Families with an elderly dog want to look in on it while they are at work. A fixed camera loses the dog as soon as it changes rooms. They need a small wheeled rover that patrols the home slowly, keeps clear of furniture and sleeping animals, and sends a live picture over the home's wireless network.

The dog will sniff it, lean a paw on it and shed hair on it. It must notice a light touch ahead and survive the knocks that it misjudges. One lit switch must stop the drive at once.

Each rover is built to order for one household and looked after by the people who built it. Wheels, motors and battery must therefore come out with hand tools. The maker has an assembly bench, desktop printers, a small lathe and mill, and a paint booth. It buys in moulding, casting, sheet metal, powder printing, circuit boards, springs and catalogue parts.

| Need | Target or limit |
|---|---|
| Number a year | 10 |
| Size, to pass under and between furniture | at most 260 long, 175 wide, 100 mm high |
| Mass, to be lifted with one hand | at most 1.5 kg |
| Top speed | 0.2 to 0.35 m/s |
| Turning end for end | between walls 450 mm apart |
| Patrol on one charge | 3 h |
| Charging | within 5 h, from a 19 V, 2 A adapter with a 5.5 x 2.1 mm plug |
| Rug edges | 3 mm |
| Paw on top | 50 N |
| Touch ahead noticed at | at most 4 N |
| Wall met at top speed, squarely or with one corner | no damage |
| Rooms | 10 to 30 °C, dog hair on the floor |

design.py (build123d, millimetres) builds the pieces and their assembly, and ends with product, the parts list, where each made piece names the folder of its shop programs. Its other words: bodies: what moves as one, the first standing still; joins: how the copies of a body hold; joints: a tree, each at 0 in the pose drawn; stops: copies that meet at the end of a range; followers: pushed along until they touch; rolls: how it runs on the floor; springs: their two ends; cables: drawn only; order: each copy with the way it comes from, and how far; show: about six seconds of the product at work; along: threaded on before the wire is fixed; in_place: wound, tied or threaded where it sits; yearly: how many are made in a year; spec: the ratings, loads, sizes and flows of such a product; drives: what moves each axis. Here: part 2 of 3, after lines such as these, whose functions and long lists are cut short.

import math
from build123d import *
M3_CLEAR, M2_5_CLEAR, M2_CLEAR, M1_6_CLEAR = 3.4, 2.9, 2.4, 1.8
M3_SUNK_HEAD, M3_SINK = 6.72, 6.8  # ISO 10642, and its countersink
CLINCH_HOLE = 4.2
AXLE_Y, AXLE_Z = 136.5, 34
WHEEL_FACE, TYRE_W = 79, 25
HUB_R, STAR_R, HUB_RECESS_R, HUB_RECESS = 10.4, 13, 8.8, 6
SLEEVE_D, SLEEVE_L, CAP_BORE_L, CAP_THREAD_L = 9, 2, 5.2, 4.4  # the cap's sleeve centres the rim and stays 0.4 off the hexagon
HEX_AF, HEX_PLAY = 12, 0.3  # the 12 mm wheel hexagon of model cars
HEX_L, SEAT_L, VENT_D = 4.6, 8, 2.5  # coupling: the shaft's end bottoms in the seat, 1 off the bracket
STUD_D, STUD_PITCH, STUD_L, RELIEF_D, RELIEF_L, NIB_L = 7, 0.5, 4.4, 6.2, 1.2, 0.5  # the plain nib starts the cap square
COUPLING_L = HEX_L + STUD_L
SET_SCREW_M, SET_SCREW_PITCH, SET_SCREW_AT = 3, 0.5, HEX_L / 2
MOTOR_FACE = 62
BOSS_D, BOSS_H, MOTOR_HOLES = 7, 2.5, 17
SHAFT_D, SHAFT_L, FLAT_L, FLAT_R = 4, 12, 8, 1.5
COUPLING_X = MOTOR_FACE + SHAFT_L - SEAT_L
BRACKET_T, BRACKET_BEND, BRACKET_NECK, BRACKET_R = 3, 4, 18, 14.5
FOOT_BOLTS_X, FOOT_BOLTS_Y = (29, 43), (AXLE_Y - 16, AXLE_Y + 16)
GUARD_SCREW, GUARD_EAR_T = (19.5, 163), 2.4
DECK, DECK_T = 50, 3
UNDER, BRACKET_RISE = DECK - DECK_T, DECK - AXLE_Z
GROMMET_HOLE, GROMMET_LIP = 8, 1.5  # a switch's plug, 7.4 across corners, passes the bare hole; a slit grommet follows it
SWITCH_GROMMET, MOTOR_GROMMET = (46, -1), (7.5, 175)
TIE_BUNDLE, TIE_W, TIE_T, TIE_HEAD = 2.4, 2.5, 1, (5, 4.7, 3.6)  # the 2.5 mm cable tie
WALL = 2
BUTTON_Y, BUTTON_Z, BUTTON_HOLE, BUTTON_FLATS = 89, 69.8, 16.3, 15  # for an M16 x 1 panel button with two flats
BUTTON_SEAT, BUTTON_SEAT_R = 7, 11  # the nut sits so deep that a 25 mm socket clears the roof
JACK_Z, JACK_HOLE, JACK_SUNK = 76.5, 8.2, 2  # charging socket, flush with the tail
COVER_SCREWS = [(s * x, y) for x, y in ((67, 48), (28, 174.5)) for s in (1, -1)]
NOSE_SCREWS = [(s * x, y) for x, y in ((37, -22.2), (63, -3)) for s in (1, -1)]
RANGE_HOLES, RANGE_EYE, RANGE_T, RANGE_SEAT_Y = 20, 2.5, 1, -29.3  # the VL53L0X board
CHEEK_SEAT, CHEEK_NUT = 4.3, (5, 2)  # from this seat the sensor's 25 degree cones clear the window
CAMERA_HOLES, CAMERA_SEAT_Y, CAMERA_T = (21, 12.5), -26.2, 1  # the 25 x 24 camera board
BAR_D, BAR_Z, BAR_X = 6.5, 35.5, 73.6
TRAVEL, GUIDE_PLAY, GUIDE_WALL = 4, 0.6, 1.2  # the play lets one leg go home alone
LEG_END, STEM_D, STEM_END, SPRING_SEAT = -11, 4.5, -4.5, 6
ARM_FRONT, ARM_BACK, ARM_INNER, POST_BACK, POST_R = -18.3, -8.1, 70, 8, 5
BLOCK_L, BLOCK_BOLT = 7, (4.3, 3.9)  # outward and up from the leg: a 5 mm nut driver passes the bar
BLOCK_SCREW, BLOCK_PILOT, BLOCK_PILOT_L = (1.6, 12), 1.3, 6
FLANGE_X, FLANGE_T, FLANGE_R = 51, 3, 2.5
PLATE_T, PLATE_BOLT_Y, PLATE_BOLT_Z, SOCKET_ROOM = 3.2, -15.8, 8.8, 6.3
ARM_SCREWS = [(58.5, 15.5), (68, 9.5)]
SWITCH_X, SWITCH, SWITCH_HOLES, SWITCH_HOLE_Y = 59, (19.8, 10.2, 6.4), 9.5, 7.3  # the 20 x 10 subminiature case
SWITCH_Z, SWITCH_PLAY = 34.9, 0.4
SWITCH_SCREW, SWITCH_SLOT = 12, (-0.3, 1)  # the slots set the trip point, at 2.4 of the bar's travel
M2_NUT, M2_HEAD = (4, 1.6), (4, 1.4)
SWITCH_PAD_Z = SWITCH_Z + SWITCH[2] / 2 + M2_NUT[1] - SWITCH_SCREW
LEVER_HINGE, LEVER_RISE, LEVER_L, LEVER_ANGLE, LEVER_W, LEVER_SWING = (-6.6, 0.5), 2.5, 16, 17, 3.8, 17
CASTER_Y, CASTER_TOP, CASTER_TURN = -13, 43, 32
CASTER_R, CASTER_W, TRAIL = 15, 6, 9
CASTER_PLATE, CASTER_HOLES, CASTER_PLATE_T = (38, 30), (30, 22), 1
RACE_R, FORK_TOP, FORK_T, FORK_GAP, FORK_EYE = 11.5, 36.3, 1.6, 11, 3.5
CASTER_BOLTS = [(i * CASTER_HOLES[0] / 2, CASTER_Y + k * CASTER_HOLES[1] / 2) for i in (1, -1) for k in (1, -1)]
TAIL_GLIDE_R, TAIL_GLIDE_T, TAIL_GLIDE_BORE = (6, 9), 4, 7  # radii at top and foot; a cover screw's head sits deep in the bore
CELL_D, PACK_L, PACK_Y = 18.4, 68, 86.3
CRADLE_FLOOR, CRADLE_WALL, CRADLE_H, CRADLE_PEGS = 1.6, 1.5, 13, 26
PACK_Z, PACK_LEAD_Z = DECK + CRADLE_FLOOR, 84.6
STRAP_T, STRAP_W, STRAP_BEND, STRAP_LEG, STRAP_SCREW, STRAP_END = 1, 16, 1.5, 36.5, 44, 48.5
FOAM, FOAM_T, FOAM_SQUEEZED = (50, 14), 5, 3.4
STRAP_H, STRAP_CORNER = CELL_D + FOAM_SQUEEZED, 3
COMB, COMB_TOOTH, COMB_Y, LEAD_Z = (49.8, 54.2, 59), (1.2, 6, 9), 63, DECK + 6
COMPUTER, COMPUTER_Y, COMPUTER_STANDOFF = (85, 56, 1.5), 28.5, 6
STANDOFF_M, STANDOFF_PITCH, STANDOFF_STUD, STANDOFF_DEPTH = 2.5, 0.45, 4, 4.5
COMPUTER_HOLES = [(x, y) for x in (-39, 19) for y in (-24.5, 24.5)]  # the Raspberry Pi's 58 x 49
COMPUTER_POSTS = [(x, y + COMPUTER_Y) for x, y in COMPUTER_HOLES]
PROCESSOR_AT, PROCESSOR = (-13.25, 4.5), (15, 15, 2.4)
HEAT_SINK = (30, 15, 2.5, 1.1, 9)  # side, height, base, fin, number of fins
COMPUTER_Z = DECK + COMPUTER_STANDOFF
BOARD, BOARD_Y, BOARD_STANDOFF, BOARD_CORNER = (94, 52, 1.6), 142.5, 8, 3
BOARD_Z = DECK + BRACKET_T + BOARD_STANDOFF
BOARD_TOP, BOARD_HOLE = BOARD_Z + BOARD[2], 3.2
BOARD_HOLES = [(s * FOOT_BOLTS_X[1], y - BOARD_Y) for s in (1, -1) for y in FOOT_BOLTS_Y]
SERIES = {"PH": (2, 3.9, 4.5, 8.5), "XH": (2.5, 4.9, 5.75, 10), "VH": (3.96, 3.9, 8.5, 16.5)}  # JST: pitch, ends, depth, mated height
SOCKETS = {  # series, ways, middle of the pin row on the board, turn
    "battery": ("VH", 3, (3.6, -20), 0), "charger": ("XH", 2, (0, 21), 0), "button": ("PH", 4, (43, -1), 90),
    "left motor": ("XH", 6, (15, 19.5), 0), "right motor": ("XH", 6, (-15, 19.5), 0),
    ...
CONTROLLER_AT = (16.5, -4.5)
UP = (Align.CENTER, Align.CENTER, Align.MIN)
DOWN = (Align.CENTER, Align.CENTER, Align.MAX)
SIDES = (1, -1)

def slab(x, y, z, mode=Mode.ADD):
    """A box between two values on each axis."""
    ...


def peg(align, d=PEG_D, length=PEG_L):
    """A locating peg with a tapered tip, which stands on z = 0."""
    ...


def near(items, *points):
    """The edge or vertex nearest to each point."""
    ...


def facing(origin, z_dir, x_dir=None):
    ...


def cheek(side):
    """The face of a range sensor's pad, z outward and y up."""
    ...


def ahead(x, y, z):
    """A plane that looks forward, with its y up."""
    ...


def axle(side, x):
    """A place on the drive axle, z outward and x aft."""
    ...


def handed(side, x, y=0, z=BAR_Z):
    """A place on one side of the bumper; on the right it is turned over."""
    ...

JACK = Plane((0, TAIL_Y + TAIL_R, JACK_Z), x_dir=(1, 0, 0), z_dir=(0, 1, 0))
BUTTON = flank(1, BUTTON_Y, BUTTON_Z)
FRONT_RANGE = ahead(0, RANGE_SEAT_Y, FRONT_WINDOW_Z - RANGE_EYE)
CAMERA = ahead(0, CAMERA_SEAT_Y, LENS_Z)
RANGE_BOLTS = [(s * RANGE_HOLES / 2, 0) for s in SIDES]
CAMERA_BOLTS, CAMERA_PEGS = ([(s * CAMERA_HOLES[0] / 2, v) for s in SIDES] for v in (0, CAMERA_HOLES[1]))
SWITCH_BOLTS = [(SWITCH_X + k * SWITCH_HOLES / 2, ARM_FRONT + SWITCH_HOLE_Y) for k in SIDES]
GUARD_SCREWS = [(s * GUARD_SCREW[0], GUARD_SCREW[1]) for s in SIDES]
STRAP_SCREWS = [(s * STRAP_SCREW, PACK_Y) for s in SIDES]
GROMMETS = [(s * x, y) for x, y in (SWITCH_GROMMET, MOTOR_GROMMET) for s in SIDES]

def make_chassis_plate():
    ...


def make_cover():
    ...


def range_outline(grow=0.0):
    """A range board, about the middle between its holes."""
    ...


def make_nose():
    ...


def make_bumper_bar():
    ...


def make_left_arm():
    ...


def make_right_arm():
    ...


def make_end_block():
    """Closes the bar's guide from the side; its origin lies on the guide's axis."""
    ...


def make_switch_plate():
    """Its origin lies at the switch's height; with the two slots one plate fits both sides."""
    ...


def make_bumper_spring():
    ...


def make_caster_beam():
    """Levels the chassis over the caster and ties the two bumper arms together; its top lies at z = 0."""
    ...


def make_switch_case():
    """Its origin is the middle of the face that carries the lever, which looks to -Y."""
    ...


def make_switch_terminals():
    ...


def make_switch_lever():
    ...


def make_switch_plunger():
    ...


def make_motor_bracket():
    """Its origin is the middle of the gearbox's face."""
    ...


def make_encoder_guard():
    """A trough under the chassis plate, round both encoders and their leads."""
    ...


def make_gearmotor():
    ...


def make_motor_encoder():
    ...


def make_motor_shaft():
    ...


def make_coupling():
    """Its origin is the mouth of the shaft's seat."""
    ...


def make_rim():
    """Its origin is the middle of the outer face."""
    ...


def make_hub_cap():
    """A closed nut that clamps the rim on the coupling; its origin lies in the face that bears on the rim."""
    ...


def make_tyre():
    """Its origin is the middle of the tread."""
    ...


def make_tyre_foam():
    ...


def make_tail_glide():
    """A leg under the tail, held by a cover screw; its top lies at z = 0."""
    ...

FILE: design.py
def make_caster_plate():
    race = CASTER_TOP - FORK_TOP - 2.7
    with BuildPart() as plate:
        with BuildSketch():
            RectangleRounded(*CASTER_PLATE, 4)
            with GridLocations(*CASTER_HOLES, 2, 2):
                Circle(M3_CLEAR / 2, mode=Mode.SUBTRACT)
        extrude(amount=-CASTER_PLATE_T)
        Cylinder(RACE_R, race, align=DOWN)  # upper race
        with Locations((0, 0, -race - 0.6)), PolarLocations(RACE_R - 2, 14):
            Sphere(1.1)
        Cylinder(2.5, CASTER_TOP - FORK_TOP + 1.3, align=DOWN)  # king pin with its two heads
        Cylinder(4, 1, align=UP)
        with Locations((0, 0, FORK_TOP - CASTER_TOP - 1.25)):
            Cylinder(4.5, 1, align=DOWN)
    return plate.part


def make_caster_fork():
    """Its origin is the foot of the swivel axis; the wheel trails along +X."""
    crown = FORK_TOP - 1.2
    back, under, front = (Vector(TRAIL, CASTER_R) + Vector(FORK_EYE, 0).rotate(Axis.Z, angle) for angle in (32, -55, -143))
    with BuildPart() as fork:
        with Locations((0, 0, crown)):
            Cylinder(RACE_R + 0.5, 2.15, align=UP)  # lower race
        fillet(fork.edges().filter_by(GeomType.CIRCLE), 0.6)
        for s in SIDES:
            with BuildSketch(ahead(0, s * FORK_GAP / 2, 0)):
                with BuildLine():
                    Polyline(back, (0.5, crown + 1), (-10, crown + 1), front)
                    ThreePointArc(front, under, back)
                make_face()
            extrude(amount=FORK_T, dir=(0, s, 0))
            with BuildSketch(ahead(0, s * (FORK_GAP / 2 + FORK_T), 0)):
                Polygon((5.6, 19.3), (7.4, 20.4), (-1.2, crown), (-7, crown), align=None)  # pressed rib
            extrude(amount=0.6, dir=(0, s, 0))
        Cylinder(2.55, CASTER_TOP, align=UP, mode=Mode.SUBTRACT)
        with Locations(ahead(TRAIL, 0, CASTER_R)):
            Cylinder(1.5, FORK_GAP + 2 * FORK_T + 6)  # axle bolt, with head and nut
        for s in SIDES:
            with BuildSketch(ahead(TRAIL, s * (FORK_GAP / 2 + FORK_T), CASTER_R)):
                RegularPolygon(2.5, 6, major_radius=False)
            extrude(amount=2, dir=(0, s, 0))
    return fork.part


def make_caster_wheel():
    half, hub = CASTER_W / 2, FORK_GAP / 2 - 0.2
    side = [(1.55, hub), (3.4, hub), (3.4, hub - 0.7), (4.2, hub - 0.7), (4.2, half + 0.4), (5.2, half + 0.4),
            (5.2, half - 0.6), (11.4, half - 0.6), (12, half), (CASTER_R, half)]
    with BuildPart() as wheel:
        with BuildSketch(Plane.XZ) as section:
            Polygon(*[(r, -z) for r, z in side], *side[::-1], align=None)
            fillet(section.vertices().group_by(Axis.X)[-1], 0.6)
        revolve(axis=Axis.Z)
    return wheel.part


# ---------------------------------------------------------------- Battery
def make_battery_cradle():
    length, width = PACK_L + 0.8, 3 * CELL_D + 0.6
    with BuildPart() as cradle:
        with BuildSketch():
            RectangleRounded(length + 2 * CRADLE_WALL, width + 2 * CRADLE_WALL, 2)
        extrude(amount=CRADLE_H)
        with BuildSketch():
            RectangleRounded(2 * STRAP_END, STRAP_W, STRAP_CORNER)  # ears under the strap's feet
            with Locations((0, COMB_Y - PACK_Y)):
                Rectangle(2 * COMB[-1] + COMB_TOOTH[0], COMB_TOOTH[1])  # outriggers for the cable combs
            with GridLocations(2 * STRAP_SCREW, 0, 2, 1):
                Circle(M3_CLEAR / 2, mode=Mode.SUBTRACT)
        extrude(amount=CRADLE_FLOOR)
        with Locations(*[(s * x, COMB_Y - PACK_Y, 0) for s in SIDES for x in COMB]):
            Box(*COMB_TOOTH, align=UP)
        with GridLocations(2 * CRADLE_PEGS, 0, 2, 1):
            peg(DOWN)
        with Locations((0, 0, CRADLE_FLOOR)):
            Box(length, width, CRADLE_H, align=UP, mode=Mode.SUBTRACT)
        chamfer(cradle.faces().filter_by(Plane.XY).group_by(Axis.Z)[-1].sort_by(SortBy.AREA)[-1].inner_wires()[0].edges(), 0.5)
    return cradle.part


def make_battery_strap():
    t, r = STRAP_T, STRAP_BEND
    under = [(-STRAP_END, 0), (-STRAP_LEG, 0), (-STRAP_LEG, STRAP_H), (STRAP_LEG, STRAP_H), (STRAP_LEG, 0), (STRAP_END, 0)]
    over = [(STRAP_END, t), (STRAP_LEG + t, t), (STRAP_LEG + t, STRAP_H + t), (-STRAP_LEG - t, STRAP_H + t), (-STRAP_LEG - t, t), (-STRAP_END, t)]
    with BuildPart() as strap:
        with BuildSketch(Plane.XZ) as section:
            Polygon(*under, *over, align=None)
            fillet(near(section.vertices(), under[2], under[3], over[1], over[4]), r)
            fillet(near(section.vertices(), under[1], under[4], over[2], over[3]), r + t)
        extrude(amount=STRAP_W / 2, both=True)
        fillet(strap.edges().filter_by(Axis.Z).filter_by(lambda e: abs(e.center().X) > STRAP_END - 0.1), STRAP_CORNER)
        with GridLocations(2 * STRAP_SCREW, 0, 2, 1):
            Cylinder(M3_CLEAR / 2, 3 * t, mode=Mode.SUBTRACT)
    return strap.part


def make_battery_pad():
    with BuildPart() as pad:
        with BuildSketch():
            RectangleRounded(*FOAM, 2)
        extrude(amount=FOAM_T)
    return pad.part


def make_battery_pack():
    with BuildPart() as pack:
        with BuildSketch(Plane.YZ):
            with Locations((0, CELL_D / 2)):
                with GridLocations(CELL_D, 0, 3, 1):
                    Circle(CELL_D / 2)
                Rectangle(2 * CELL_D, CELL_D - 5)  # shrink sleeve between the cells
        extrude(amount=PACK_L / 2, both=True)
        slab((-4, 12), (CELL_D - 3, CELL_D + 3), (CELL_D / 2, CELL_D + 1))  # where the leads leave
    return pack.part


# ---------------------------------------------------------------- Electronics
def make_drive_board():
    with BuildPart() as board:
        with BuildSketch():
            RectangleRounded(*BOARD[:2], BOARD_CORNER)
            with Locations(*BOARD_HOLES):
                Circle(BOARD_HOLE / 2, mode=Mode.SUBTRACT)
            with Locations(SOCKETS["battery"][2]), GridLocations(SERIES["VH"][0], 0, SOCKETS["battery"][1], 1):
                Circle(0.85, mode=Mode.SUBTRACT)  # the battery socket's posts
        extrude(amount=BOARD[2])
    return board.part


def make_socket(series, ways):
    """An upright JST socket with its keyed plug in it."""
    pitch, ends, depth, height = SERIES[series]
    length = (ways - 1) * pitch + ends
    with BuildPart() as socket:
        Box(length, depth, 0.7 * height, align=UP)
        Box(length - 1.4, depth - 1.4, height, align=UP)
        with Locations((0, 0, height)):
            Box(length - 0.2, depth - 1, 0.8, align=DOWN)  # finger ledge
        with Locations(*[(s * (length / 2 - 2), 0.8 - depth / 2, 0) for s in SIDES]):
            Box(0.8, 1.4, height - 0.8, align=UP)  # key ribs
    return socket.part


def make_controller():
    """Arduino Nano on two socket strips."""
    with BuildPart() as controller:
        with GridLocations(0, 15.24, 1, 2):
            Box(38.1, 2.54, 11, align=UP)
        with Locations((0, 0, 11)):
            Box(43.2, 17.8, 1.6, align=UP)
        with Locations((-18, 0, 12.6)):
            Box(9, 7.6, 3.9, align=UP)  # USB socket
        with Locations(Location((-3, 0, 12.6), (0, 0, 45))):
            Box(7, 7, 1, align=UP)
    return controller.part


def make_computer():
    with BuildPart() as computer:
        with BuildSketch():
            RectangleRounded(*COMPUTER[:2], 3)
            with Locations(*COMPUTER_HOLES):
                Circle(2.7 / 2, mode=Mode.SUBTRACT)
        extrude(amount=COMPUTER[2])
    return computer.part


def make_computer_ports():
    with BuildPart() as ports:
        for y, length, width, height in ((-19, 17.5, 13.2, 16), (-1, 17.5, 13.2, 16), (17.75, 21.3, 16, 13.5)):  # USB and Ethernet
            slab((45 - length, 45), (y - width / 2, y + width / 2), (0, height))
            for z in ((1.5, 9.5) if height > 14 else (3,)):
                slab((37, 45), (y - 6, y + 6), (z, z + (5 if height > 14 else 8)), Mode.SUBTRACT)
        for x, width in ((-31.3, 9), (-16.5, 6.5), (-3, 6.5)):  # power and video
            slab((x - width / 2, x + width / 2), (-29, -22), (0, 3.2))
        with Locations(PROCESSOR_AT):
            Box(*PROCESSOR, align=UP)
    return ports.part


def make_computer_headers():
    with BuildPart() as headers:
        slab((-35.4, 15.4), (22, 27), (0, 2.5))
        with Locations((-10, 24.5, 0)), GridLocations(2.54, 2.54, 20, 2):
            Box(0.64, 0.64, 8.5, align=UP)
        slab((-35.4, -22.7), (22, 27), (2.5, 16))  # plug of the power and serial lead
        slab((2, 6), (-27.5, -5.5), (0, 5.5))  # camera socket
        slab((-40.5, -36.5), (-11, 11), (0, 5.5))  # display socket
        slab((-2.5, 7.5), (-3, 12), (0, 1))  # memory
    return headers.part


def make_heat_sink():
    with BuildPart() as sink:
        side, height, base, fin, fins = HEAT_SINK
        Box(side, side, base, align=UP)
        with GridLocations(0, (side - fin) / (fins - 1), 1, fins):
            Box(side, fin, height, align=UP)
    return sink.part


def make_camera():
    """Its origin is the foot of the lens on the board's front."""
    with BuildPart() as camera:
        with BuildSketch():
            with Locations((0, 2.4)):
                RectangleRounded(25, 24, 2)
            with Locations(*CAMERA_BOLTS, *CAMERA_PEGS):
                Circle(1.1, mode=Mode.SUBTRACT)
        extrude(amount=-CAMERA_T)
        slab((-10, 10), (-9, -3.5), (-CAMERA_T - 2.5, -CAMERA_T))  # ribbon socket
    return camera.part


def make_camera_lens():
    with BuildPart() as lens:
        Box(8.5, 8.5, 4.5, align=UP)
        Cylinder(3.7, 7.2, align=UP)
        with Locations((0, 0, 7.2)):
            Cone(0.9, 1.4, 0.6, align=DOWN, mode=Mode.SUBTRACT)
            with PolarLocations(3.2, 6):
                Box(1.4, 0.6, 0.8, mode=Mode.SUBTRACT)  # notches for the focusing tool
    return lens.part


def make_range_board():
    """Its origin lies between the holes, on the face that carries the sensor."""
    outline = range_outline()
    with BuildPart() as board:
        with BuildSketch():
            add(outline)
            with Locations(*RANGE_BOLTS):
                Circle(1.35, mode=Mode.SUBTRACT)
        extrude(amount=-RANGE_T)
        with Locations((0, RANGE_EYE, 0)):
            Box(4.4, 2.4, 1, align=UP)
        slab((-5.5, 5.5), (-5.6, -1.6), (-RANGE_T - 3, -RANGE_T))  # five-way plug
    return board.part


def make_button_body():
    with BuildPart() as body:
        Cylinder(9, 0.4, align=UP)
        with Locations((0, 0, 0.4)):
            Cone(9, 6.6, 1.2, align=UP)
        with BuildSketch():
            Circle(8)
            Rectangle(BUTTON_FLATS, 18, mode=Mode.INTERSECT)
        extrude(amount=-10)
        Cylinder(7, 15, align=DOWN)
        with Locations((0, 0, -15)), GridLocations(5, 5, 2, 2):
            Box(2, 0.5, 4, align=DOWN)  # switch and lamp tags
        with Locations((0, 0, 1.6)):
            Cylinder(6.2, 1, align=DOWN, mode=Mode.SUBTRACT)
            Cylinder(4.9, 4.6, align=DOWN, mode=Mode.SUBTRACT)
    return body.part


def make_button_ring():
    with BuildPart() as ring:
        with Locations((0, 0, 1.6)):
            Cylinder(6.2, 1, align=DOWN)
            Cylinder(4.9, 1, align=DOWN, mode=Mode.SUBTRACT)
    return ring.part


def make_button():
    with BuildPart() as button:
        with Locations((0, 0, 1.6)):
            Cylinder(4.85, 2.6, align=DOWN)
    return button.part


def make_charging_socket():
    with BuildPart() as socket:
        Cylinder(5, 2, align=UP)
        Cylinder(4, 8, align=DOWN)
        Cylinder(3.25, 13, align=DOWN)
        with Locations((0, 0, 2)):
            Cylinder(2.85, 10, align=DOWN, mode=Mode.SUBTRACT)
        Cylinder(1, 9, align=DOWN)
    return socket.part


# ---------------------------------------------------------------- Standard parts
def make_round_screw(d, length, head, height):
    """Button or pan head."""
    with BuildPart() as screw:
        Cylinder(head / 2, height, align=UP)
        fillet(screw.edges().group_by(Axis.Z)[-1], min(0.8 * height, 0.25 * head))
        Cylinder(d / 2, length, align=DOWN)
        chamfer(screw.edges().group_by(Axis.Z)[0], 0.12 * d)
        with BuildSketch(Plane.XY.offset(height)):
            RegularPolygon(d / 3, 6, major_radius=False)
        extrude(amount=-0.6 * height, mode=Mode.SUBTRACT)
    return screw.part


def make_sunk_screw(d, length, head):
    with BuildPart() as screw:
        Cylinder(d / 2, length, align=DOWN)
        chamfer(screw.edges().group_by(Axis.Z)[0], 0.1 * d)
        Cone(d / 2, head / 2, (head - d) / 2, align=DOWN)
        with BuildSketch():
            RegularPolygon(d / 3, 6, major_radius=False)
        extrude(amount=-0.4 * d, mode=Mode.SUBTRACT)
    return screw.part


def make_hex_bolt(d, length, flats, height):
    with BuildPart() as bolt:
        with BuildSketch():
            RegularPolygon(flats / 2, 6, major_radius=False)
        extrude(amount=height)
        Cone(flats / 2 + height * math.sqrt(3), flats / 2 - 0.05, height, align=UP, mode=Mode.INTERSECT)  # 30 degree chamfer
        Cylinder(d / 2, length, align=DOWN)
        chamfer(bolt.edges().group_by(Axis.Z)[0], 0.12 * d)
    return bolt.part


def make_nut(d, flats, height):
    """Also a standoff."""
    with BuildPart() as nut:
        with BuildSketch():
            RegularPolygon(flats / 2, 6, major_radius=False)
            Circle(d / 2, mode=Mode.SUBTRACT)
        extrude(amount=height)
    return nut.part


def make_lock_nut(d, flats, height, over_all):
    """With a nylon ring."""
    with BuildPart() as nut:
        with BuildSketch():
            RegularPolygon(flats / 2, 6, major_radius=False)
        extrude(amount=height)
        with Locations((0, 0, height)):
            Cone(0.47 * flats, 0.4 * flats, over_all - height, align=UP)
        Cylinder(d / 2, over_all, align=UP, mode=Mode.SUBTRACT)
    return nut.part


def make_cable_tie():
    """Closed round a bundle that runs along z, with its tail cut flush."""
    r, (length, width, height) = TIE_BUNDLE / 2, TIE_HEAD
    with BuildPart() as tie:
        Cylinder(r + TIE_T, TIE_W)
        with Locations((-r - TIE_T / 2, r + height / 2)):
            Box(length, height, width)
        Cylinder(r, width, mode=Mode.SUBTRACT)
    return tie.part


def make_computer_standoff():
    with BuildPart() as standoff:
        with BuildSketch():
            RegularPolygon(2.5, 6, major_radius=False)
        extrude(amount=COMPUTER_STANDOFF)
        with Locations((0, 0, COMPUTER_STANDOFF)):
            Cylinder(STANDOFF_M / 2, STANDOFF_DEPTH, align=DOWN, mode=Mode.SUBTRACT)
        Cylinder(STANDOFF_M / 2, STANDOFF_STUD, align=DOWN)
        chamfer(standoff.edges().group_by(Axis.Z)[0], 0.3)
    return standoff.part


def make_set_screw():
    with BuildPart() as screw:
        Cylinder(1.5, 4, align=DOWN)
        chamfer(screw.edges().group_by(Axis.Z)[0], 0.35)
        with BuildSketch():
            RegularPolygon(0.75, 6, major_radius=False)
        extrude(amount=-1.5, mode=Mode.SUBTRACT)
    return screw.part


def make_insert(d, length):
    with BuildPart() as insert:
        Cylinder((d + 1) / 2, length, align=DOWN)
        Cylinder(d / 2, length, align=DOWN, mode=Mode.SUBTRACT)
    return insert.part


def make_clinch_nut():
    with BuildPart() as nut:
        Cylinder(6.3 / 2, 1.5, align=UP)
        Cylinder(CLINCH_HOLE / 2, 0.9, align=DOWN)
        Cylinder(1.5, 4, mode=Mode.SUBTRACT)
    return nut.part


def make_grommet():
    with BuildPart() as grommet:
        with Locations((0, 0, 0), (0, 0, -DECK_T - GROMMET_LIP)):
            Cylinder(5.5, GROMMET_LIP, align=UP)
        fillet(grommet.edges().filter_by(GeomType.CIRCLE), 0.6)
        Cylinder(GROMMET_HOLE / 2, DECK_T, align=DOWN)
        Cylinder(2.5, 10, mode=Mode.SUBTRACT)
        slab((-0.05, 0.05), (-6, 0), (-5, 5), Mode.SUBTRACT)  # slit
    return grommet.part


if __name__ == "__main__":
    above, below, forward = (0, 0, 1), (0, 0, -1), (0, -1, 0)
    bracket, gearmotor, encoder, shaft, coupling = make_motor_bracket(), make_gearmotor(), make_motor_encoder(), make_motor_shaft(), make_coupling()
    rim, tyre, tyre_foam, hub_cap, set_screw = make_rim(), make_tyre(), make_tyre_foam(), make_hub_cap(), make_set_screw()
    end_block, switch_plate, spring, range_board, grommet = make_end_block(), make_switch_plate(), make_bumper_spring(), make_range_board(), make_grommet()
    case, terminals, lever, plunger = make_switch_case(), make_switch_terminals(), make_switch_lever(), make_switch_plunger()
    m3 = {length: make_round_screw(3, length, 5.7, 1.65) for length in (5, 6, 8, 10, 12)}
    computer_screw, m2x4, m2x5 = make_round_screw(2.5, 5, 5, 2.1), make_round_screw(2, 4, 4, 1.6), make_round_screw(2, 5, 4, 1.6)
    switch_screw, motor_screw, cable_tie = make_round_screw(2, SWITCH_SCREW, 4, 1.6), make_sunk_screw(3, 6, M3_SUNK_HEAD), make_cable_tie()
    cheek_bolt, block_bolt = make_hex_bolt(2.5, 10, 5, 1.7), make_hex_bolt(*BLOCK_SCREW, 3.2, 1.1)
    beam_bolt, plate_bolt = make_hex_bolt(2, 10, *M2_HEAD), make_hex_bolt(2, 8, *M2_HEAD)
    bracket_nut, cheek_nut = make_lock_nut(3, 5.5, 2.4, 4), make_lock_nut(2.5, *CHEEK_NUT, 2.75)
    m2_nut, tail_glide = make_nut(2, *M2_NUT), make_tail_glide()
    board_standoff, computer_standoff = make_nut(3, 5.5, BOARD_STANDOFF), make_computer_standoff()
    m3_insert, m2_insert, m2_short_insert, clinch_nut = make_insert(3, 4), make_insert(2, 4), make_insert(2, 3), make_clinch_nut()
    sockets = {kind: make_socket(*kind) for kind in {row[:2] for row in SOCKETS.values()}}

    def plugged(*kind):
        return [Location((x, BOARD_Y + y, BOARD_TOP), (0, 0, turn)) * sockets[kind]
                for series, ways, (x, y), turn in SOCKETS.values() if (series, ways) == kind]

    caster = Location((0, CASTER_Y, 0), (0, 0, CASTER_TURN))
    computer = Location((0, COMPUTER_Y, COMPUTER_Z + COMPUTER[2]))
    inner_bolts, outer_bolts = ([(s * x, y) for s in SIDES for y in FOOT_BOLTS_Y] for x in FOOT_BOLTS_X)
    arm_screws = [(s * x, y) for s in SIDES for x, y in ARM_SCREWS]
    switches = [handed(s, SWITCH_X, ARM_FRONT, SWITCH_Z) for s in SIDES]
    cheeks = [Location(cheek(s)) for s in SIDES]
    button, jack, camera, front_range = Location(BUTTON), Location(JACK) * Pos(0, 0, -JACK_SUNK), Location(CAMERA), Location(FRONT_RANGE)
    behind = Rot(180, 0, 0)

    assembly = Compound(children=[
        Location((0, 0, UNDER)) * make_chassis_plate(),  # Chassis plate-1
        Location() * make_cover(),  # Cover-1
        Location() * make_nose(),  # Nose-1
        *[Location((x, y, DECK)) * grommet for x, y in GROMMETS],  # Grommet
        *[facing((x, y, UNDER), below) * clinch_nut for x, y in STRAP_SCREWS],  # Strap nut
        *[Location((x, y, DECK)) * clinch_nut for x, y in CASTER_BOLTS],  # Caster nut
        *[Location((x, y, DECK)) * clinch_nut for x, y in GUARD_SCREWS],  # Guard nut
        *[Location((x, y, UNDER - GROMMET_LIP - TIE_HEAD[1] / 2), (0, 0, -45)) * cable_tie for x, y in GROMMETS[:2]],  # Cable tie
        *[facing((x, y, DECK), below) * m3_insert for x, y in COVER_SCREWS],  # Cover insert
        *[facing((x, y, UNDER), below) * m3[8] for x, y in COVER_SCREWS[:2]],  # Cover screw
        *[Location((x, y, UNDER)) * tail_glide for x, y in COVER_SCREWS[2:]],  # Tail glide
        *[facing((x, y, UNDER - TAIL_GLIDE_T), below) * m3[12] for x, y in COVER_SCREWS[2:]],  # Tail screw
        *[facing((x, y, DECK), below) * m3_insert for x, y in NOSE_SCREWS],  # Nose insert
        *[facing((x, y, UNDER), below) * m3[6] for x, y in NOSE_SCREWS],  # Nose screw
        Location((0, CASTER_Y, UNDER)) * make_caster_beam(),  # Caster beam-1
        Location((0, CASTER_Y, CASTER_TOP)) * make_caster_plate(),  # Caster plate-1
        caster * make_caster_fork(),  # Caster fork-1
        caster * Location(ahead(TRAIL, 0, CASTER_R)) * make_caster_wheel(),  # Caster wheel-1
        *[facing((x, y, CASTER_TOP - CASTER_PLATE_T), below) * m3[10] for x, y in CASTER_BOLTS],  # Caster screw
        Location() * make_left_arm(),  # Left bumper arm-1
        Location() * make_right_arm(),  # Right bumper arm-1
        *[Location((x, y, UNDER)) * m3_insert for x, y in arm_screws],  # Arm insert
        *[Location((x, y, DECK)) * m3[8] for x, y in arm_screws],  # Arm screw
        *[place * case for place in switches],  # Switch case
        *[place * terminals for place in switches],  # Switch terminals
        *[place * lever for place in switches],  # Switch lever
        *[place * plunger for place in switches],  # Switch plunger
        *[facing((s * x, y, SWITCH_PAD_Z), below) * switch_screw for s in SIDES for x, y in SWITCH_BOLTS],  # Switch screw
        *[Location((s * x, y, SWITCH_Z + SWITCH[2] / 2), (0, 0, 90)) * m2_nut for s in SIDES for x, y in SWITCH_BOLTS],  # Switch nut
        *[handed(s, FLANGE_X, 0, SWITCH_Z) * switch_plate for s in SIDES],  # Switch plate
        *[facing((s * (FLANGE_X - PLATE_T - WALL), PLATE_BOLT_Y, BAR_Z + PLATE_BOLT_Z), (-s, 0, 0), above) * beam_bolt for s in SIDES],  # Beam bolt
        *[facing((s * (FLANGE_X + FLANGE_T), PLATE_BOLT_Y, BAR_Z + PLATE_BOLT_Z), (s, 0, 0), above) * m2_nut for s in SIDES],  # Beam nut

        *[facing((s * (FLANGE_X - PLATE_T), PLATE_BOLT_Y, BAR_Z - PLATE_BOLT_Z), (-s, 0, 0), above) * plate_bolt for s in SIDES],  # Switch plate bolt
        *[facing((s * (FLANGE_X + FLANGE_T), PLATE_BOLT_Y, BAR_Z - PLATE_BOLT_Z), (s, 0, 0), above) * m2_nut for s in SIDES],  # Switch plate nut
        *[Location(ahead(s * BAR_X, SPRING_SEAT, BAR_Z)) * spring for s in SIDES],  # Bumper spring
        Location((0, 0, BAR_Z)) * make_bumper_bar(),  # Bumper bar-1
        *[handed(s, BAR_X) * end_block for s in SIDES],  # End block
        *[facing((s * (BAR_X + BLOCK_BOLT[0]), ARM_FRONT, BAR_Z + k * BLOCK_BOLT[1]), forward, (s, 0, -k)) * block_bolt for s in SIDES for k in SIDES],  # End block bolt
        *[Location((s * MOTOR_FACE, AXLE_Y, AXLE_Z), (0, 0, 90 - 90 * s)) * bracket for s in SIDES],  # Motor bracket
        *[axle(s, MOTOR_FACE) * gearmotor for s in SIDES],  # Gearmotor
        *[axle(s, MOTOR_FACE) * encoder for s in SIDES],  # Motor encoder
        *[axle(s, MOTOR_FACE) * shaft for s in SIDES],  # Motor shaft
        *[axle(s, MOTOR_FACE + BRACKET_T) * Pos(k * MOTOR_HOLES / 2, 0, (M3_SUNK_HEAD - M3_SINK) / 2) * motor_screw for s in SIDES for k in SIDES],  # Motor screw
        *[Location((x, y, DECK + BRACKET_T)) * m3[12] for x, y in inner_bolts],  # Bracket screw
        *[facing((x, y, UNDER), below) * bracket_nut for x, y in inner_bolts],  # Bracket nut
        *[facing((x, y, UNDER), below) * m3[10] for x, y in outer_bolts],  # Standoff screw
        Location() * make_encoder_guard(),  # Encoder guard-1
        *[facing((x, y, UNDER - GUARD_EAR_T), below) * m3[8] for x, y in GUARD_SCREWS],  # Guard screw
        *[axle(s, COUPLING_X) * Rot(0, 0, -90) * coupling for s in SIDES],  # Coupling
        *[axle(s, COUPLING_X) * facing((FLAT_R + 4, 0, SET_SCREW_AT), (1, 0, 0)) * set_screw for s in SIDES],  # Set screw
        *[axle(s, WHEEL_FACE) * rim for s in SIDES],  # Rim
        *[axle(s, WHEEL_FACE - TYRE_W / 2) * tyre for s in SIDES],  # Tyre
        *[axle(s, WHEEL_FACE - TYRE_W / 2) * tyre_foam for s in SIDES],  # Tyre foam
        *[axle(s, WHEEL_FACE - HUB_RECESS) * hub_cap for s in SIDES],  # Hub cap
        Location((0, PACK_Y, DECK)) * make_battery_cradle(),  # Battery cradle-1
        Location((0, PACK_Y, PACK_Z)) * make_battery_pack(),  # Battery pack-1
        Location((0, PACK_Y, PACK_Z + STRAP_H - FOAM_T)) * make_battery_pad(),  # Battery pad-1
        Location((0, PACK_Y, PACK_Z)) * make_battery_strap(),  # Battery strap-1
        *[Location((x, y, PACK_Z + STRAP_T)) * m3[8] for x, y in STRAP_SCREWS],  # Strap screw
        *[Location((x, y, DECK)) * computer_standoff for x, y in COMPUTER_POSTS],  # Computer standoff
        Location((0, COMPUTER_Y, COMPUTER_Z)) * make_computer(),  # Computer-1
        computer * make_computer_ports(),  # Computer ports-1
        computer * make_computer_headers(),  # Computer headers-1
        computer * Pos(*PROCESSOR_AT, PROCESSOR[2]) * make_heat_sink(),  # Heat sink-1
        *[computer * Pos(x, y) * computer_screw for x, y in COMPUTER_HOLES],  # Computer screw
        *[Location((x, y, DECK + BRACKET_T)) * board_standoff for x, y in outer_bolts],  # Board standoff
        Location((0, BOARD_Y, BOARD_Z)) * make_drive_board(),  # Drive board-1
        *[Location((x, y, BOARD_TOP)) * m3[5] for x, y in outer_bolts],  # Board screw
        Location((CONTROLLER_AT[0], BOARD_Y + CONTROLLER_AT[1], BOARD_TOP)) * make_controller(),  # Microcontroller-1
        *plugged("VH", 3),  # Battery connector
        *plugged("XH", 2),  # Charger connector
        *plugged("XH", 6),  # Six-way connector
        *plugged("XH", 7),  # Computer connector
        *plugged("PH", 2),  # Switch connector
        *plugged("PH", 4),  # Button connector
        *plugged("PH", 5),  # Range connector
        *[place * Pos(0, 0, -CHEEK_SEAT) * range_board for place in cheeks],  # Range sensor
        front_range * range_board,  # Range sensor-3
        *[place * Pos(at) * cheek_bolt for place in cheeks for at in RANGE_BOLTS],  # Cheek bolt
        *[place * Pos(*at, -CHEEK_SEAT - RANGE_T) * behind * cheek_nut for place in cheeks for at in RANGE_BOLTS],  # Cheek nut
        *[front_range * Pos(at) * behind * m2_short_insert for at in RANGE_BOLTS],  # Range insert
        *[front_range * Pos(*at, -RANGE_T) * behind * m2x4 for at in RANGE_BOLTS],  # Range screw
        camera * make_camera(),  # Camera-1
        camera * make_camera_lens(),  # Camera lens-1
        *[camera * Pos(at) * behind * m2_insert for at in CAMERA_BOLTS],  # Camera insert
        *[camera * Pos(*at, -CAMERA_T) * behind * m2x5 for at in CAMERA_BOLTS],  # Camera screw
        button * make_button_body(),  # Button body-1
        button * make_button_ring(),  # Button light ring-1
        button * make_button(),  # Button-1
        button * Pos(0, 0, -BUTTON_SEAT) * behind * make_nut(16, 18, 2.5),  # Button nut-1
        jack * make_charging_socket(),  # Charging socket-1
        jack * Pos(0, 0, -WALL) * behind * make_nut(8, 13, 4),  # Socket nut-1
    ])


# ---------------------------------------------------------------- The product
def made(folder, material, finish, **more):
    return {"folder": folder, "material": material, "finish": finish, **more}


def bought(name, material, finish, grams, **more):
    return {"bought": name, "material": material, "finish": finish, "grams": grams, **more}


def thread(male, d, pitch, start, end):
    return {"male": male, "d": d, "pitch": pitch, "from": list(start), "to": list(end)}


def copies(piece, *numbers):
    return [f"{piece}-{n}" for n in numbers]


def put(names, way=None, travel=20):
    return {"put": names, "from": list(way), "travel": travel} if way else {"put": names}


def lead(d, finish, *corners):
    """A cable on the frame, straight between its corners and bent at over three diameters round each."""
    corners = [Vector(c) for c in corners]
    ways = [(b - a).normalized() for a, b in zip(corners, corners[1:])]
    through = [(corners[0], ways[0])]
    for corner, before, after in zip(corners[1:], ways, ways[1:]):
        reach = 3.2 * d * math.tan(math.radians(before.get_angle(after)) / 2)
        through += [(corner - before * reach, before), (corner + after * reach, after)]
    through.append((corners[-1], ways[-1]))
    through = [b for a, b in zip([None, *through], through) if a is None or (b[0] - a[0]).length > 0.3]
    return {"d": d, "finish": finish, "through": [["frame", [round(v, 2) for v in p], [round(v, 3) for v in way]] for p, way in through]}


def loom(d, colours, *corners):
    """Wires side by side along one way; each ends square on the plug or tag at both ends."""
    corners = [Vector(c) for c in corners]
    wires = []
    for k, colour in enumerate(colours):
        shift = Vector(1, 0, 0.7) * (1.02 * d * (k - (len(colours) - 1) / 2))
        way = [corner + shift for corner in corners]
        for end, beside in ((0, 1), (-1, -2)):
            along = (corners[end] - corners[beside]).normalized()
            way[end] -= along * shift.dot(along)
        wires.append(lead(d, f"{colour} pvc", *way))
    return wires


def into(socket, height, dy=0.0, dx=0.0):
    """The last two corners of a lead: over its plug, and down into it."""
    series, _, (x, y), _ = SOCKETS[socket]
    return (x + dx, BOARD_Y + y + dy, height), (x + dx, BOARD_Y + y + dy, BOARD_TOP + SERIES[series][3])


def pack_lead(d, colour, pin):
    """One of the pack's wires, arched under the roof to its pin, which is counted from the socket's middle."""
    over, plug = into("battery", PACK_LEAD_Z, dx=pin * SERIES["VH"][0])
    x, y = plug[0], PACK_Y + CELL_D
    return lead(d, f"{colour} pvc", (x, y, PACK_Z + CELL_D + 1), (x, y, PACK_LEAD_Z), over, plug)


def side_leads(s, name):
    """Motor, range sensor and bumper switch of one side; the last two lie in the cradle's comb."""
    (gx, gy), (mx, my) = SWITCH_GROMMET, MOTOR_GROMMET
    plug, inner, outer = cheek(s).from_local_coords((0, -5.6, -CHEEK_SEAT - 2.5)), sum(COMB[:2]) / 2, sum(COMB[1:]) / 2
    leads = [
        *loom(1.5, CORES, (s * 5, AXLE_Y + 14.5, AXLE_Z), (s * 5, AXLE_Y + 19, AXLE_Z), (s * mx, my, AXLE_Z), (s * mx, my, 80), *into(f"{name} motor", 80)),
        *loom(1, CORES, plug, (plug.X, plug.Y, LEAD_Z + 3.5), (s * 50, -1, LEAD_Z + 3.5), (s * inner, 9, LEAD_Z + 3.5),
              (s * inner, 30, LEAD_Z), (s * inner, 69, LEAD_Z), (s * 40, 96, LEAD_Z), (s * 40, 106.5, LEAD_Z), (s * 40, 106.5, 78), *into(f"{name} range", 78)),
    ]
    closed = [(s * (SWITCH_X + 8), ARM_BACK + 2.5, SWITCH_Z - 1.6), (s * 52, ARM_BACK + 2.5, SWITCH_Z - 1.6), (s * (gx - 0.6), gy, SWITCH_Z - 1.6)]
    common = [(s * (SWITCH_X - 8), ARM_BACK + 4, SWITCH_Z + 0.5), (s * (gx + 0.6), gy, SWITCH_Z + 0.5)]
    for k, colour, under in ((1, "yellow pvc", closed), (-1, "black pvc", common)):
        x = 0.6 * k
        over = [(s * (gx - x), gy, LEAD_Z - 1), (s * (outer - x), 16, LEAD_Z - 1), (s * (outer - x), 71, LEAD_Z), (s * (45 - x), 96, LEAD_Z),
                (s * (45 - x), 111, LEAD_Z), (s * (45 - x), 111, 75.5 + x)]
        leads.append(lead(1.1, colour, *under, *over, *into(f"{name} switch", 75.5 + x, k)))
    return leads


CORES = ("red", "grey", "black")
BLUE, BLACK, LILAC, CASTER_STEEL = "#15477f paint", "#1e1e20 plastic", "#aaa4e6 paint", "#8a827c steel"
GEARMOTOR = "gear motor 25 mm, 12 V, 74.8:1, 80 rpm free, 0.2 N m running, 3.1 A at stall, with Hall encoder"
CASTER = "swivel castor, top plate 38 x 30, 30 x 6 steel wheel, 10 kg"
LEVER_SWITCH = "subminiature microswitch with long lever, 20 x 10, 5 A, solder"  # trips at 0.5 N, after 2 of its lever's 4.5 mm
PUSH_BUTTON = "short panel push button 16 mm, latching, flush, 3 A, green ring lit 12 V"
SINGLE_BOARD = "single-board computer 85 x 56 (Raspberry Pi 4), 5 V 5 W"
CAMERA_MODULE = "camera module 25 x 24, 5 MP, 3.3 V, with ribbon"
TYRE = "model car tyre 65 mm with block tread and foam ring, for a 52 mm rim"
UPWARD, DOWNWARD, FORWARD, AFT = (0, 0, 1), (0, 0, -1), (0, -1, 0), (0, 1, 0)
HANDS = ((1, 1, "left"), (2, -1, "right"))
CONNECTORS = ["Battery connector-1", "Charger connector-1", "Button connector-1", "Computer connector-1", *copies("Six-way connector", 1, 2),
              *copies("Switch connector", 1, 2), *copies("Range connector", 1, 2, 3)]
CLINCHED = [*copies("Caster nut", 1, 2, 3, 4), *copies("Guard nut", 1, 2), *copies("Strap nut", 1, 2)]
TRAILING = Vector(1, 0, 0).rotate(Axis.Z, CASTER_TURN)
STRAIGHT = 90 - CASTER_TURN  # the swivel's value when the rover runs ahead


def arm_steps(n, s, name):
    return [
        {"group": f"{name} arm", "steps": [
            put([f"{name.title()} bumper arm-1"]),
            put(copies("Arm insert", 2 * n - 1, 2 * n), UPWARD),
            put([f"Switch {part}-{n}" for part in ("case", "terminals", "lever", "plunger")], FORWARD),
            put([f"Switch plate-{n}"], (-s, 0, 0)),
            put([f"Switch plate bolt-{n}"], (-s, 0, 0)),
            put([f"Switch plate nut-{n}"], (s, 0, 0)),
            put(copies("Switch nut", 2 * n - 1, 2 * n), AFT, 35),
            put(copies("Switch screw", 2 * n - 1, 2 * n), DOWNWARD)]},
        put([f"Beam bolt-{n}"], UPWARD),
        put([f"@{name} arm"], (s, 0, 0)),
        put([f"Beam nut-{n}"], (s, 0, 0), 35),
    ]


def drive_steps(n, s, name):
    out = (s, 0, 0)
    return [
        put([f"Motor bracket-{n}"], out, 45),
        put(copies("Bracket screw", 2 * n - 1, 2 * n), UPWARD),  # heads up, clear of the sockets' posts under the drive board
        put(copies("Bracket nut", 2 * n - 1, 2 * n) + copies("Standoff screw", 2 * n - 1, 2 * n), DOWNWARD, 35),
        put(copies("Board standoff", 2 * n - 1, 2 * n), UPWARD),
        put([f"Gearmotor-{n}", f"Motor encoder-{n}", f"Motor shaft-{n}"], DOWNWARD, 40),
        put(copies("Motor screw", 2 * n - 1, 2 * n), out),
        put([f"Coupling-{n}"], out),
        put([f"Set screw-{n}"], AFT),
        {"group": f"{name} wheel", "steps": [put([f"Rim-{n}"]), put([f"Tyre-{n}", f"Tyre foam-{n}"], (-s, 0, 0), 35)]},
        put([f"@{name} wheel"], out, 35),
        put([f"Hub cap-{n}"], out),
    ]


def cheek_steps(n, s, name):
    out, inside = tuple(cheek(s).z_dir), tuple(-cheek(s).z_dir)
    return [put([f"Range sensor-{n}"], inside, 30), put(copies("Cheek bolt", 2 * n - 1, 2 * n), out), put(copies("Cheek nut", 2 * n - 1, 2 * n), inside, 30)]


product = {
    "name": "Pet monitoring rover",
    "yearly": 10,
    "pieces": {
        "Chassis plate": made("chassis_plate", "aluminium 5052-H32", "black paint", threads=[
            thread(False, STANDOFF_M, STANDOFF_PITCH, (x, y, DECK_T), (x, y, 0)) for x, y in COMPUTER_POSTS]),
        "Cover": made("cover", "PA12", BLUE),
        "Nose": made("nose", "PA12", BLUE),
        "Caster beam": made("caster_beam", "PA12", BLACK),
        **{f"{name.title()} bumper arm": made(f"{name}_arm", "PA12", BLUE) for _, _, name in HANDS},
        "End block": made("end_block", "PA12", BLACK),
        "Switch plate": made("switch_plate", "PA12", "#9a9cb4 plastic"),
        "Bumper bar": made("bumper_bar", "PA12", "#666666 plastic"),
        "Bumper spring": made("bumper_spring", "stainless steel 304", "stainless steel"),
        "Motor bracket": made("motor_bracket", "aluminium 5052-H32", "aluminium"),
        "Coupling": made("coupling", "brass C360", "brass", threads=[
            thread(True, STUD_D, STUD_PITCH, (0, 0, COUPLING_L - NIB_L), (0, 0, HEX_L + RELIEF_L)),
            thread(False, SET_SCREW_M, SET_SCREW_PITCH, (0, HEX_AF / 2, SET_SCREW_AT), (0, SHAFT_D / 2, SET_SCREW_AT))]),
        "Encoder guard": made("encoder_guard", "PA12", BLACK),
        "Tail glide": made("tail_glide", "PA12", BLACK),
        "Rim": made("rim", "PA12", LILAC),
        "Hub cap": made("hub_cap", "aluminium 6061-T6", LILAC, threads=[
            thread(False, STUD_D, STUD_PITCH, (0, 0, -SLEEVE_L), (0, 0, CAP_THREAD_L - SLEEVE_L))]),
        "Battery cradle": made("battery_cradle", "PA12", BLACK),
        "Battery strap": made("battery_strap", "stainless steel 304", "stainless steel"),
        "Battery pad": made("battery_pad", "foam", "black foam"),
        "Drive board": made("drive_board", "FR4", "green"),
        "Gearmotor": bought(GEARMOTOR, "steel", "zinc steel", 95, threads=[
            thread(False, 3, 0.5, (s * MOTOR_HOLES / 2, 0, 0), (s * MOTOR_HOLES / 2, 0, -4)) for s in SIDES]),
        "Motor encoder": bought(GEARMOTOR, "FR4", "black plastic", 6),
        "Motor shaft": bought(GEARMOTOR, "steel", "steel", 2),
        "Tyre": bought(TYRE, "rubber", "#2a2a2a rubber", 24),
        "Tyre foam": bought(TYRE, "foam", "grey foam", 1),
        "Caster plate": bought(CASTER, "steel", CASTER_STEEL, 15),
        "Caster fork": bought(CASTER, "steel", CASTER_STEEL, 15),
        "Caster wheel": bought(CASTER, "steel", CASTER_STEEL, 30),
        "Switch case": bought(LEVER_SWITCH, "pbt", "#38383c plastic", 1.3),
        "Switch terminals": bought(LEVER_SWITCH, "brass", "silver-plated", 0.1),
        "Switch lever": bought(LEVER_SWITCH, "stainless steel 301", "stainless steel", 0.2),
        "Switch plunger": bought(LEVER_SWITCH, "pbt", "#c01818 plastic", 0.05),
        "Battery pack": bought("lithium-ion pack 3 x 18650, 11.1 V 3.5 Ah, 10 A, with protection and balancing board and thermistor",
                               "lithium-ion cells in a PVC sleeve", "#2f7fd0 plastic", 165),
        "Computer": bought(SINGLE_BOARD, "FR4", "#1c7a3c plastic", 20),
        "Computer ports": bought(SINGLE_BOARD, "steel", "nickel", 21),
        "Computer headers": bought(SINGLE_BOARD, "pbt", "black plastic", 6),
        "Heat sink": bought("heat sink 30 x 30 x 15 with thermal tape", "aluminium", "aluminium", 16),
        "Microcontroller": bought("Arduino Nano microcontroller module, 5 V, on socket strips", "FR4", "#126a8c plastic", 9),
        "Camera": bought(CAMERA_MODULE, "FR4", "#1c7a3c plastic", 2.5),
        "Camera lens": bought(CAMERA_MODULE, "pc", "black plastic", 0.6),
        "Range sensor": bought("time-of-flight range sensor module VL53L0X, 5 V, 2 m", "FR4", "#14281c plastic", 1),
        "Button body": bought(PUSH_BUTTON, "aluminium", "#343434 paint", 8, threads=[thread(True, 16, 1, (0, 0, 0), (0, 0, -10))]),
        "Button light ring": bought(PUSH_BUTTON, "pc", "#46d012 plastic", 0.1),
        "Button": bought(PUSH_BUTTON, "aluminium", "#343434 paint", 0.5),
        "Button nut": bought("thin panel nut M16x1, hexagon 18, 2.5 thick, brass", "brass", "nickel", 1.7, threads=[
            thread(False, 16, 1, (0, 0, 0), (0, 0, 2.5))]),
        "Computer standoff": bought("brass spacer M2.5 x 6 with a stud of 4, hexagon 5", "brass", "brass", 1, threads=[
            thread(True, STANDOFF_M, STANDOFF_PITCH, (0, 0, 0), (0, 0, -STANDOFF_STUD)),
            thread(False, STANDOFF_M, STANDOFF_PITCH, (0, 0, COMPUTER_STANDOFF), (0, 0, COMPUTER_STANDOFF - STANDOFF_DEPTH))]),
        "Board standoff": bought("brass spacer M3 x 8, hexagon 5.5, tapped through", "brass", "brass", 1.4, threads=[
            thread(False, 3, 0.5, (0, 0, 0), (0, 0, BOARD_STANDOFF))]),
        "End block bolt": bought("thread-forming screw for plastics 1.6 x 12, hexagon head 3.2", "steel", "zinc steel", 0.25, threads=[
            thread(True, BLOCK_SCREW[0], -0.67, (0, 0, 0), (0, 0, -BLOCK_SCREW[1]))]),
        "Cable tie": bought("nylon cable tie, 2.5 wide, 80 N", "pa66", "black plastic", 0.3),
        "Grommet": bought("slit rubber grommet for an 8 mm hole, 8 x 5, 3 mm panel", "rubber", "black rubber", 0.3),
        **{piece: bought(f"JST {series} {ways}-way socket with plug, {amps} A", "PA66", "white plastic", grams) for piece, series, ways, amps, grams in (
            ("Battery connector", "VH", 3, 10, 1.9), ("Charger connector", "XH", 2, 3, 0.5), ("Six-way connector", "XH", 6, 3, 1.3),
            ("Computer connector", "XH", 7, 3, 1.5),
            ("Switch connector", "PH", 2, 2, 0.3), ("Button connector", "PH", 4, 2, 0.5), ("Range connector", "PH", 5, 2, 0.6))},
        **{piece: {"bought": size} for size, pieces in {
            "ISO10642 M3x6": ("Motor screw",), "ISO7380 M3x5": ("Board screw",), "ISO7380 M3x6": ("Nose screw",),
            "ISO7380 M3x8": ("Cover screw", "Arm screw", "Guard screw", "Strap screw"), "ISO7380 M3x12": ("Bracket screw", "Tail screw"),
            "ISO7380 M3x10": ("Caster screw", "Standoff screw"), "ISO4026 M3x4": ("Set screw",), "ISO7045 M2x12": ("Switch screw",),
            "ISO7045 M2.5x5": ("Computer screw",), "ISO7045 M2x5": ("Camera screw",), "ISO7045 M2x4": ("Range screw",),
            "ISO4017 M2.5x10": ("Cheek bolt",), "ISO4017 M2x10": ("Beam bolt",), "ISO4017 M2x8": ("Switch plate bolt",),
            "ISO10511 M3": ("Bracket nut",), "ISO10511 M2.5": ("Cheek nut",), "ISO4035 M8x1": ("Socket nut",),
            "ISO4032 M2": ("Beam nut", "Switch plate nut", "Switch nut"),
            "INSERT M3x4": ("Cover insert", "Nose insert", "Arm insert"), "INSERT M2x4": ("Camera insert",), "INSERT M2x3": ("Range insert",),
            "CLINCH M3": ("Strap nut", "Caster nut", "Guard nut"), "JACK 5.5x2.1": ("Charging socket",)}.items() for piece in pieces},
    },
    "bodies": {
        "frame": ["Chassis plate-1"],
        **{f"{name} wheel": [f"{piece}-{n}" for piece in ("Motor shaft", "Coupling", "Set screw", "Rim", "Tyre", "Tyre foam", "Hub cap")]
           for n, _, name in HANDS},
        "caster fork": ["Caster fork-1"],
        "caster wheel": ["Caster wheel-1"],
        "bumper": ["Bumper bar-1"],
        **{f"{name} lever": [f"Switch lever-{n}", f"Switch plunger-{n}"] for n, _, name in HANDS},
        "button": ["Button-1"],
    },
    # The hub caps, the set screws, and the motor, caster, standoff, guard, strap, beam, switch and switch plate screws go in with threadlocker.
    "joins": [
        *[[insert, host, "press"] for inserts, host in (
            (copies("Cover insert", 1, 2, 3, 4), "Cover-1"),
            (copies("Nose insert", 1, 2, 3, 4) + copies("Camera insert", 1, 2) + copies("Range insert", 1, 2), "Nose-1"),
            (copies("Arm insert", 1, 2), "Left bumper arm-1"), (copies("Arm insert", 3, 4), "Right bumper arm-1")) for insert in inserts],
        *[[nut, "Chassis plate-1", "press"] for nut in CLINCHED],
        *[[grommet, "Chassis plate-1", "snap"] for grommet in copies("Grommet", 1, 2, 3, 4)],
        *[[f"Tyre-{n}", f"Rim-{n}", "glue"] for n in (1, 2)],
        # Only the sockets and socket strips are soldered; the plugs and the module drawn in one with them pull out
        *[[part, "Drive board-1", "solder"] for part in (*CONNECTORS, "Microcontroller-1")],
        *[[part, "Computer-1", "solder"] for part in ("Computer ports-1", "Computer headers-1")],  # as sold
        ["Button light ring-1", "Button body-1", "glue"],  # as sold, however its maker fixes it
        ["Heat sink-1", "Computer ports-1", "glue"],  # thermal tape on the processor, which is drawn in one with the ports
        ["Battery pad-1", "Battery strap-1", "glue"],
    ],
    "joints": [
        *[{"name": f"{name} wheel", "type": "hinge", "on": "frame", "moves": f"{name} wheel",
           "at": [s * MOTOR_FACE, AXLE_Y, AXLE_Z], "axis": [1, 0, 0]} for _, s, name in HANDS],
        {"name": "caster swivel", "type": "hinge", "on": "frame", "moves": "caster fork", "at": [0, CASTER_Y, FORK_TOP], "axis": [0, 0, 1]},
        {"name": "caster wheel", "type": "hinge", "on": "caster fork", "moves": "caster wheel",
         "at": list(Vector(0, CASTER_Y, CASTER_R) + TRAILING * TRAIL), "axis": [TRAILING.Y, -TRAILING.X, 0]},
        {"name": "bumper", "type": "slide", "on": "frame", "moves": "bumper", "at": [BAR_X, LEG_END, BAR_Z], "axis": [0, 1, 0], "range": [0, TRAVEL]},
        *[{"name": f"{name} lever", "type": "hinge", "on": "frame", "moves": f"{name} lever",
           "at": [s * (SWITCH_X + LEVER_HINGE[0]), ARM_FRONT + LEVER_HINGE[1], SWITCH_Z], "axis": [0, 0, s], "range": [0, LEVER_SWING]}
          for _, s, name in HANDS],
        {"name": "button", "type": "slide", "on": "frame", "moves": "button", "at": list(BUTTON.origin), "axis": list(-BUTTON.z_dir), "range": [0, 2]},
    ],
    "stops": [{"joint": "bumper", "at": at, "between": ["Bumper bar-1", stop]}
              for n, _, name in HANDS for at, stop in ((0, f"End block-{n}"), (TRAVEL, f"{name.title()} bumper arm-1"))],
    "followers": [{"joint": f"{name} lever", "between": [f"Switch lever-{n}", "Bumper bar-1"], "toward": -1} for n, _, name in HANDS],
    "springs": [{"copy": f"Bumper spring-{n}", "from": ["frame", [s * BAR_X, SPRING_SEAT, BAR_Z]], "to": ["bumper", [s * BAR_X, STEM_END, BAR_Z]]}
                for n, s, _ in HANDS],
    # The speed is the motor's without load at 12 V, 0.28 m/s; the peak is what the bridge's 0.85 A give, at 0.9 N m an ampere.
    "drives": [{"joint": f"{name} wheel", "by": [f"Gearmotor-{n}", f"Motor shaft-{n}"], "rated": 0.2, "peak": 0.7, "speed": 480, "brake": False}
               for n, _, name in HANDS],
    "rolls": {"along": [0, -1, 0], "wheels": [[f"{name} wheel", f"Tyre-{n}"] for n, _, name in HANDS]},
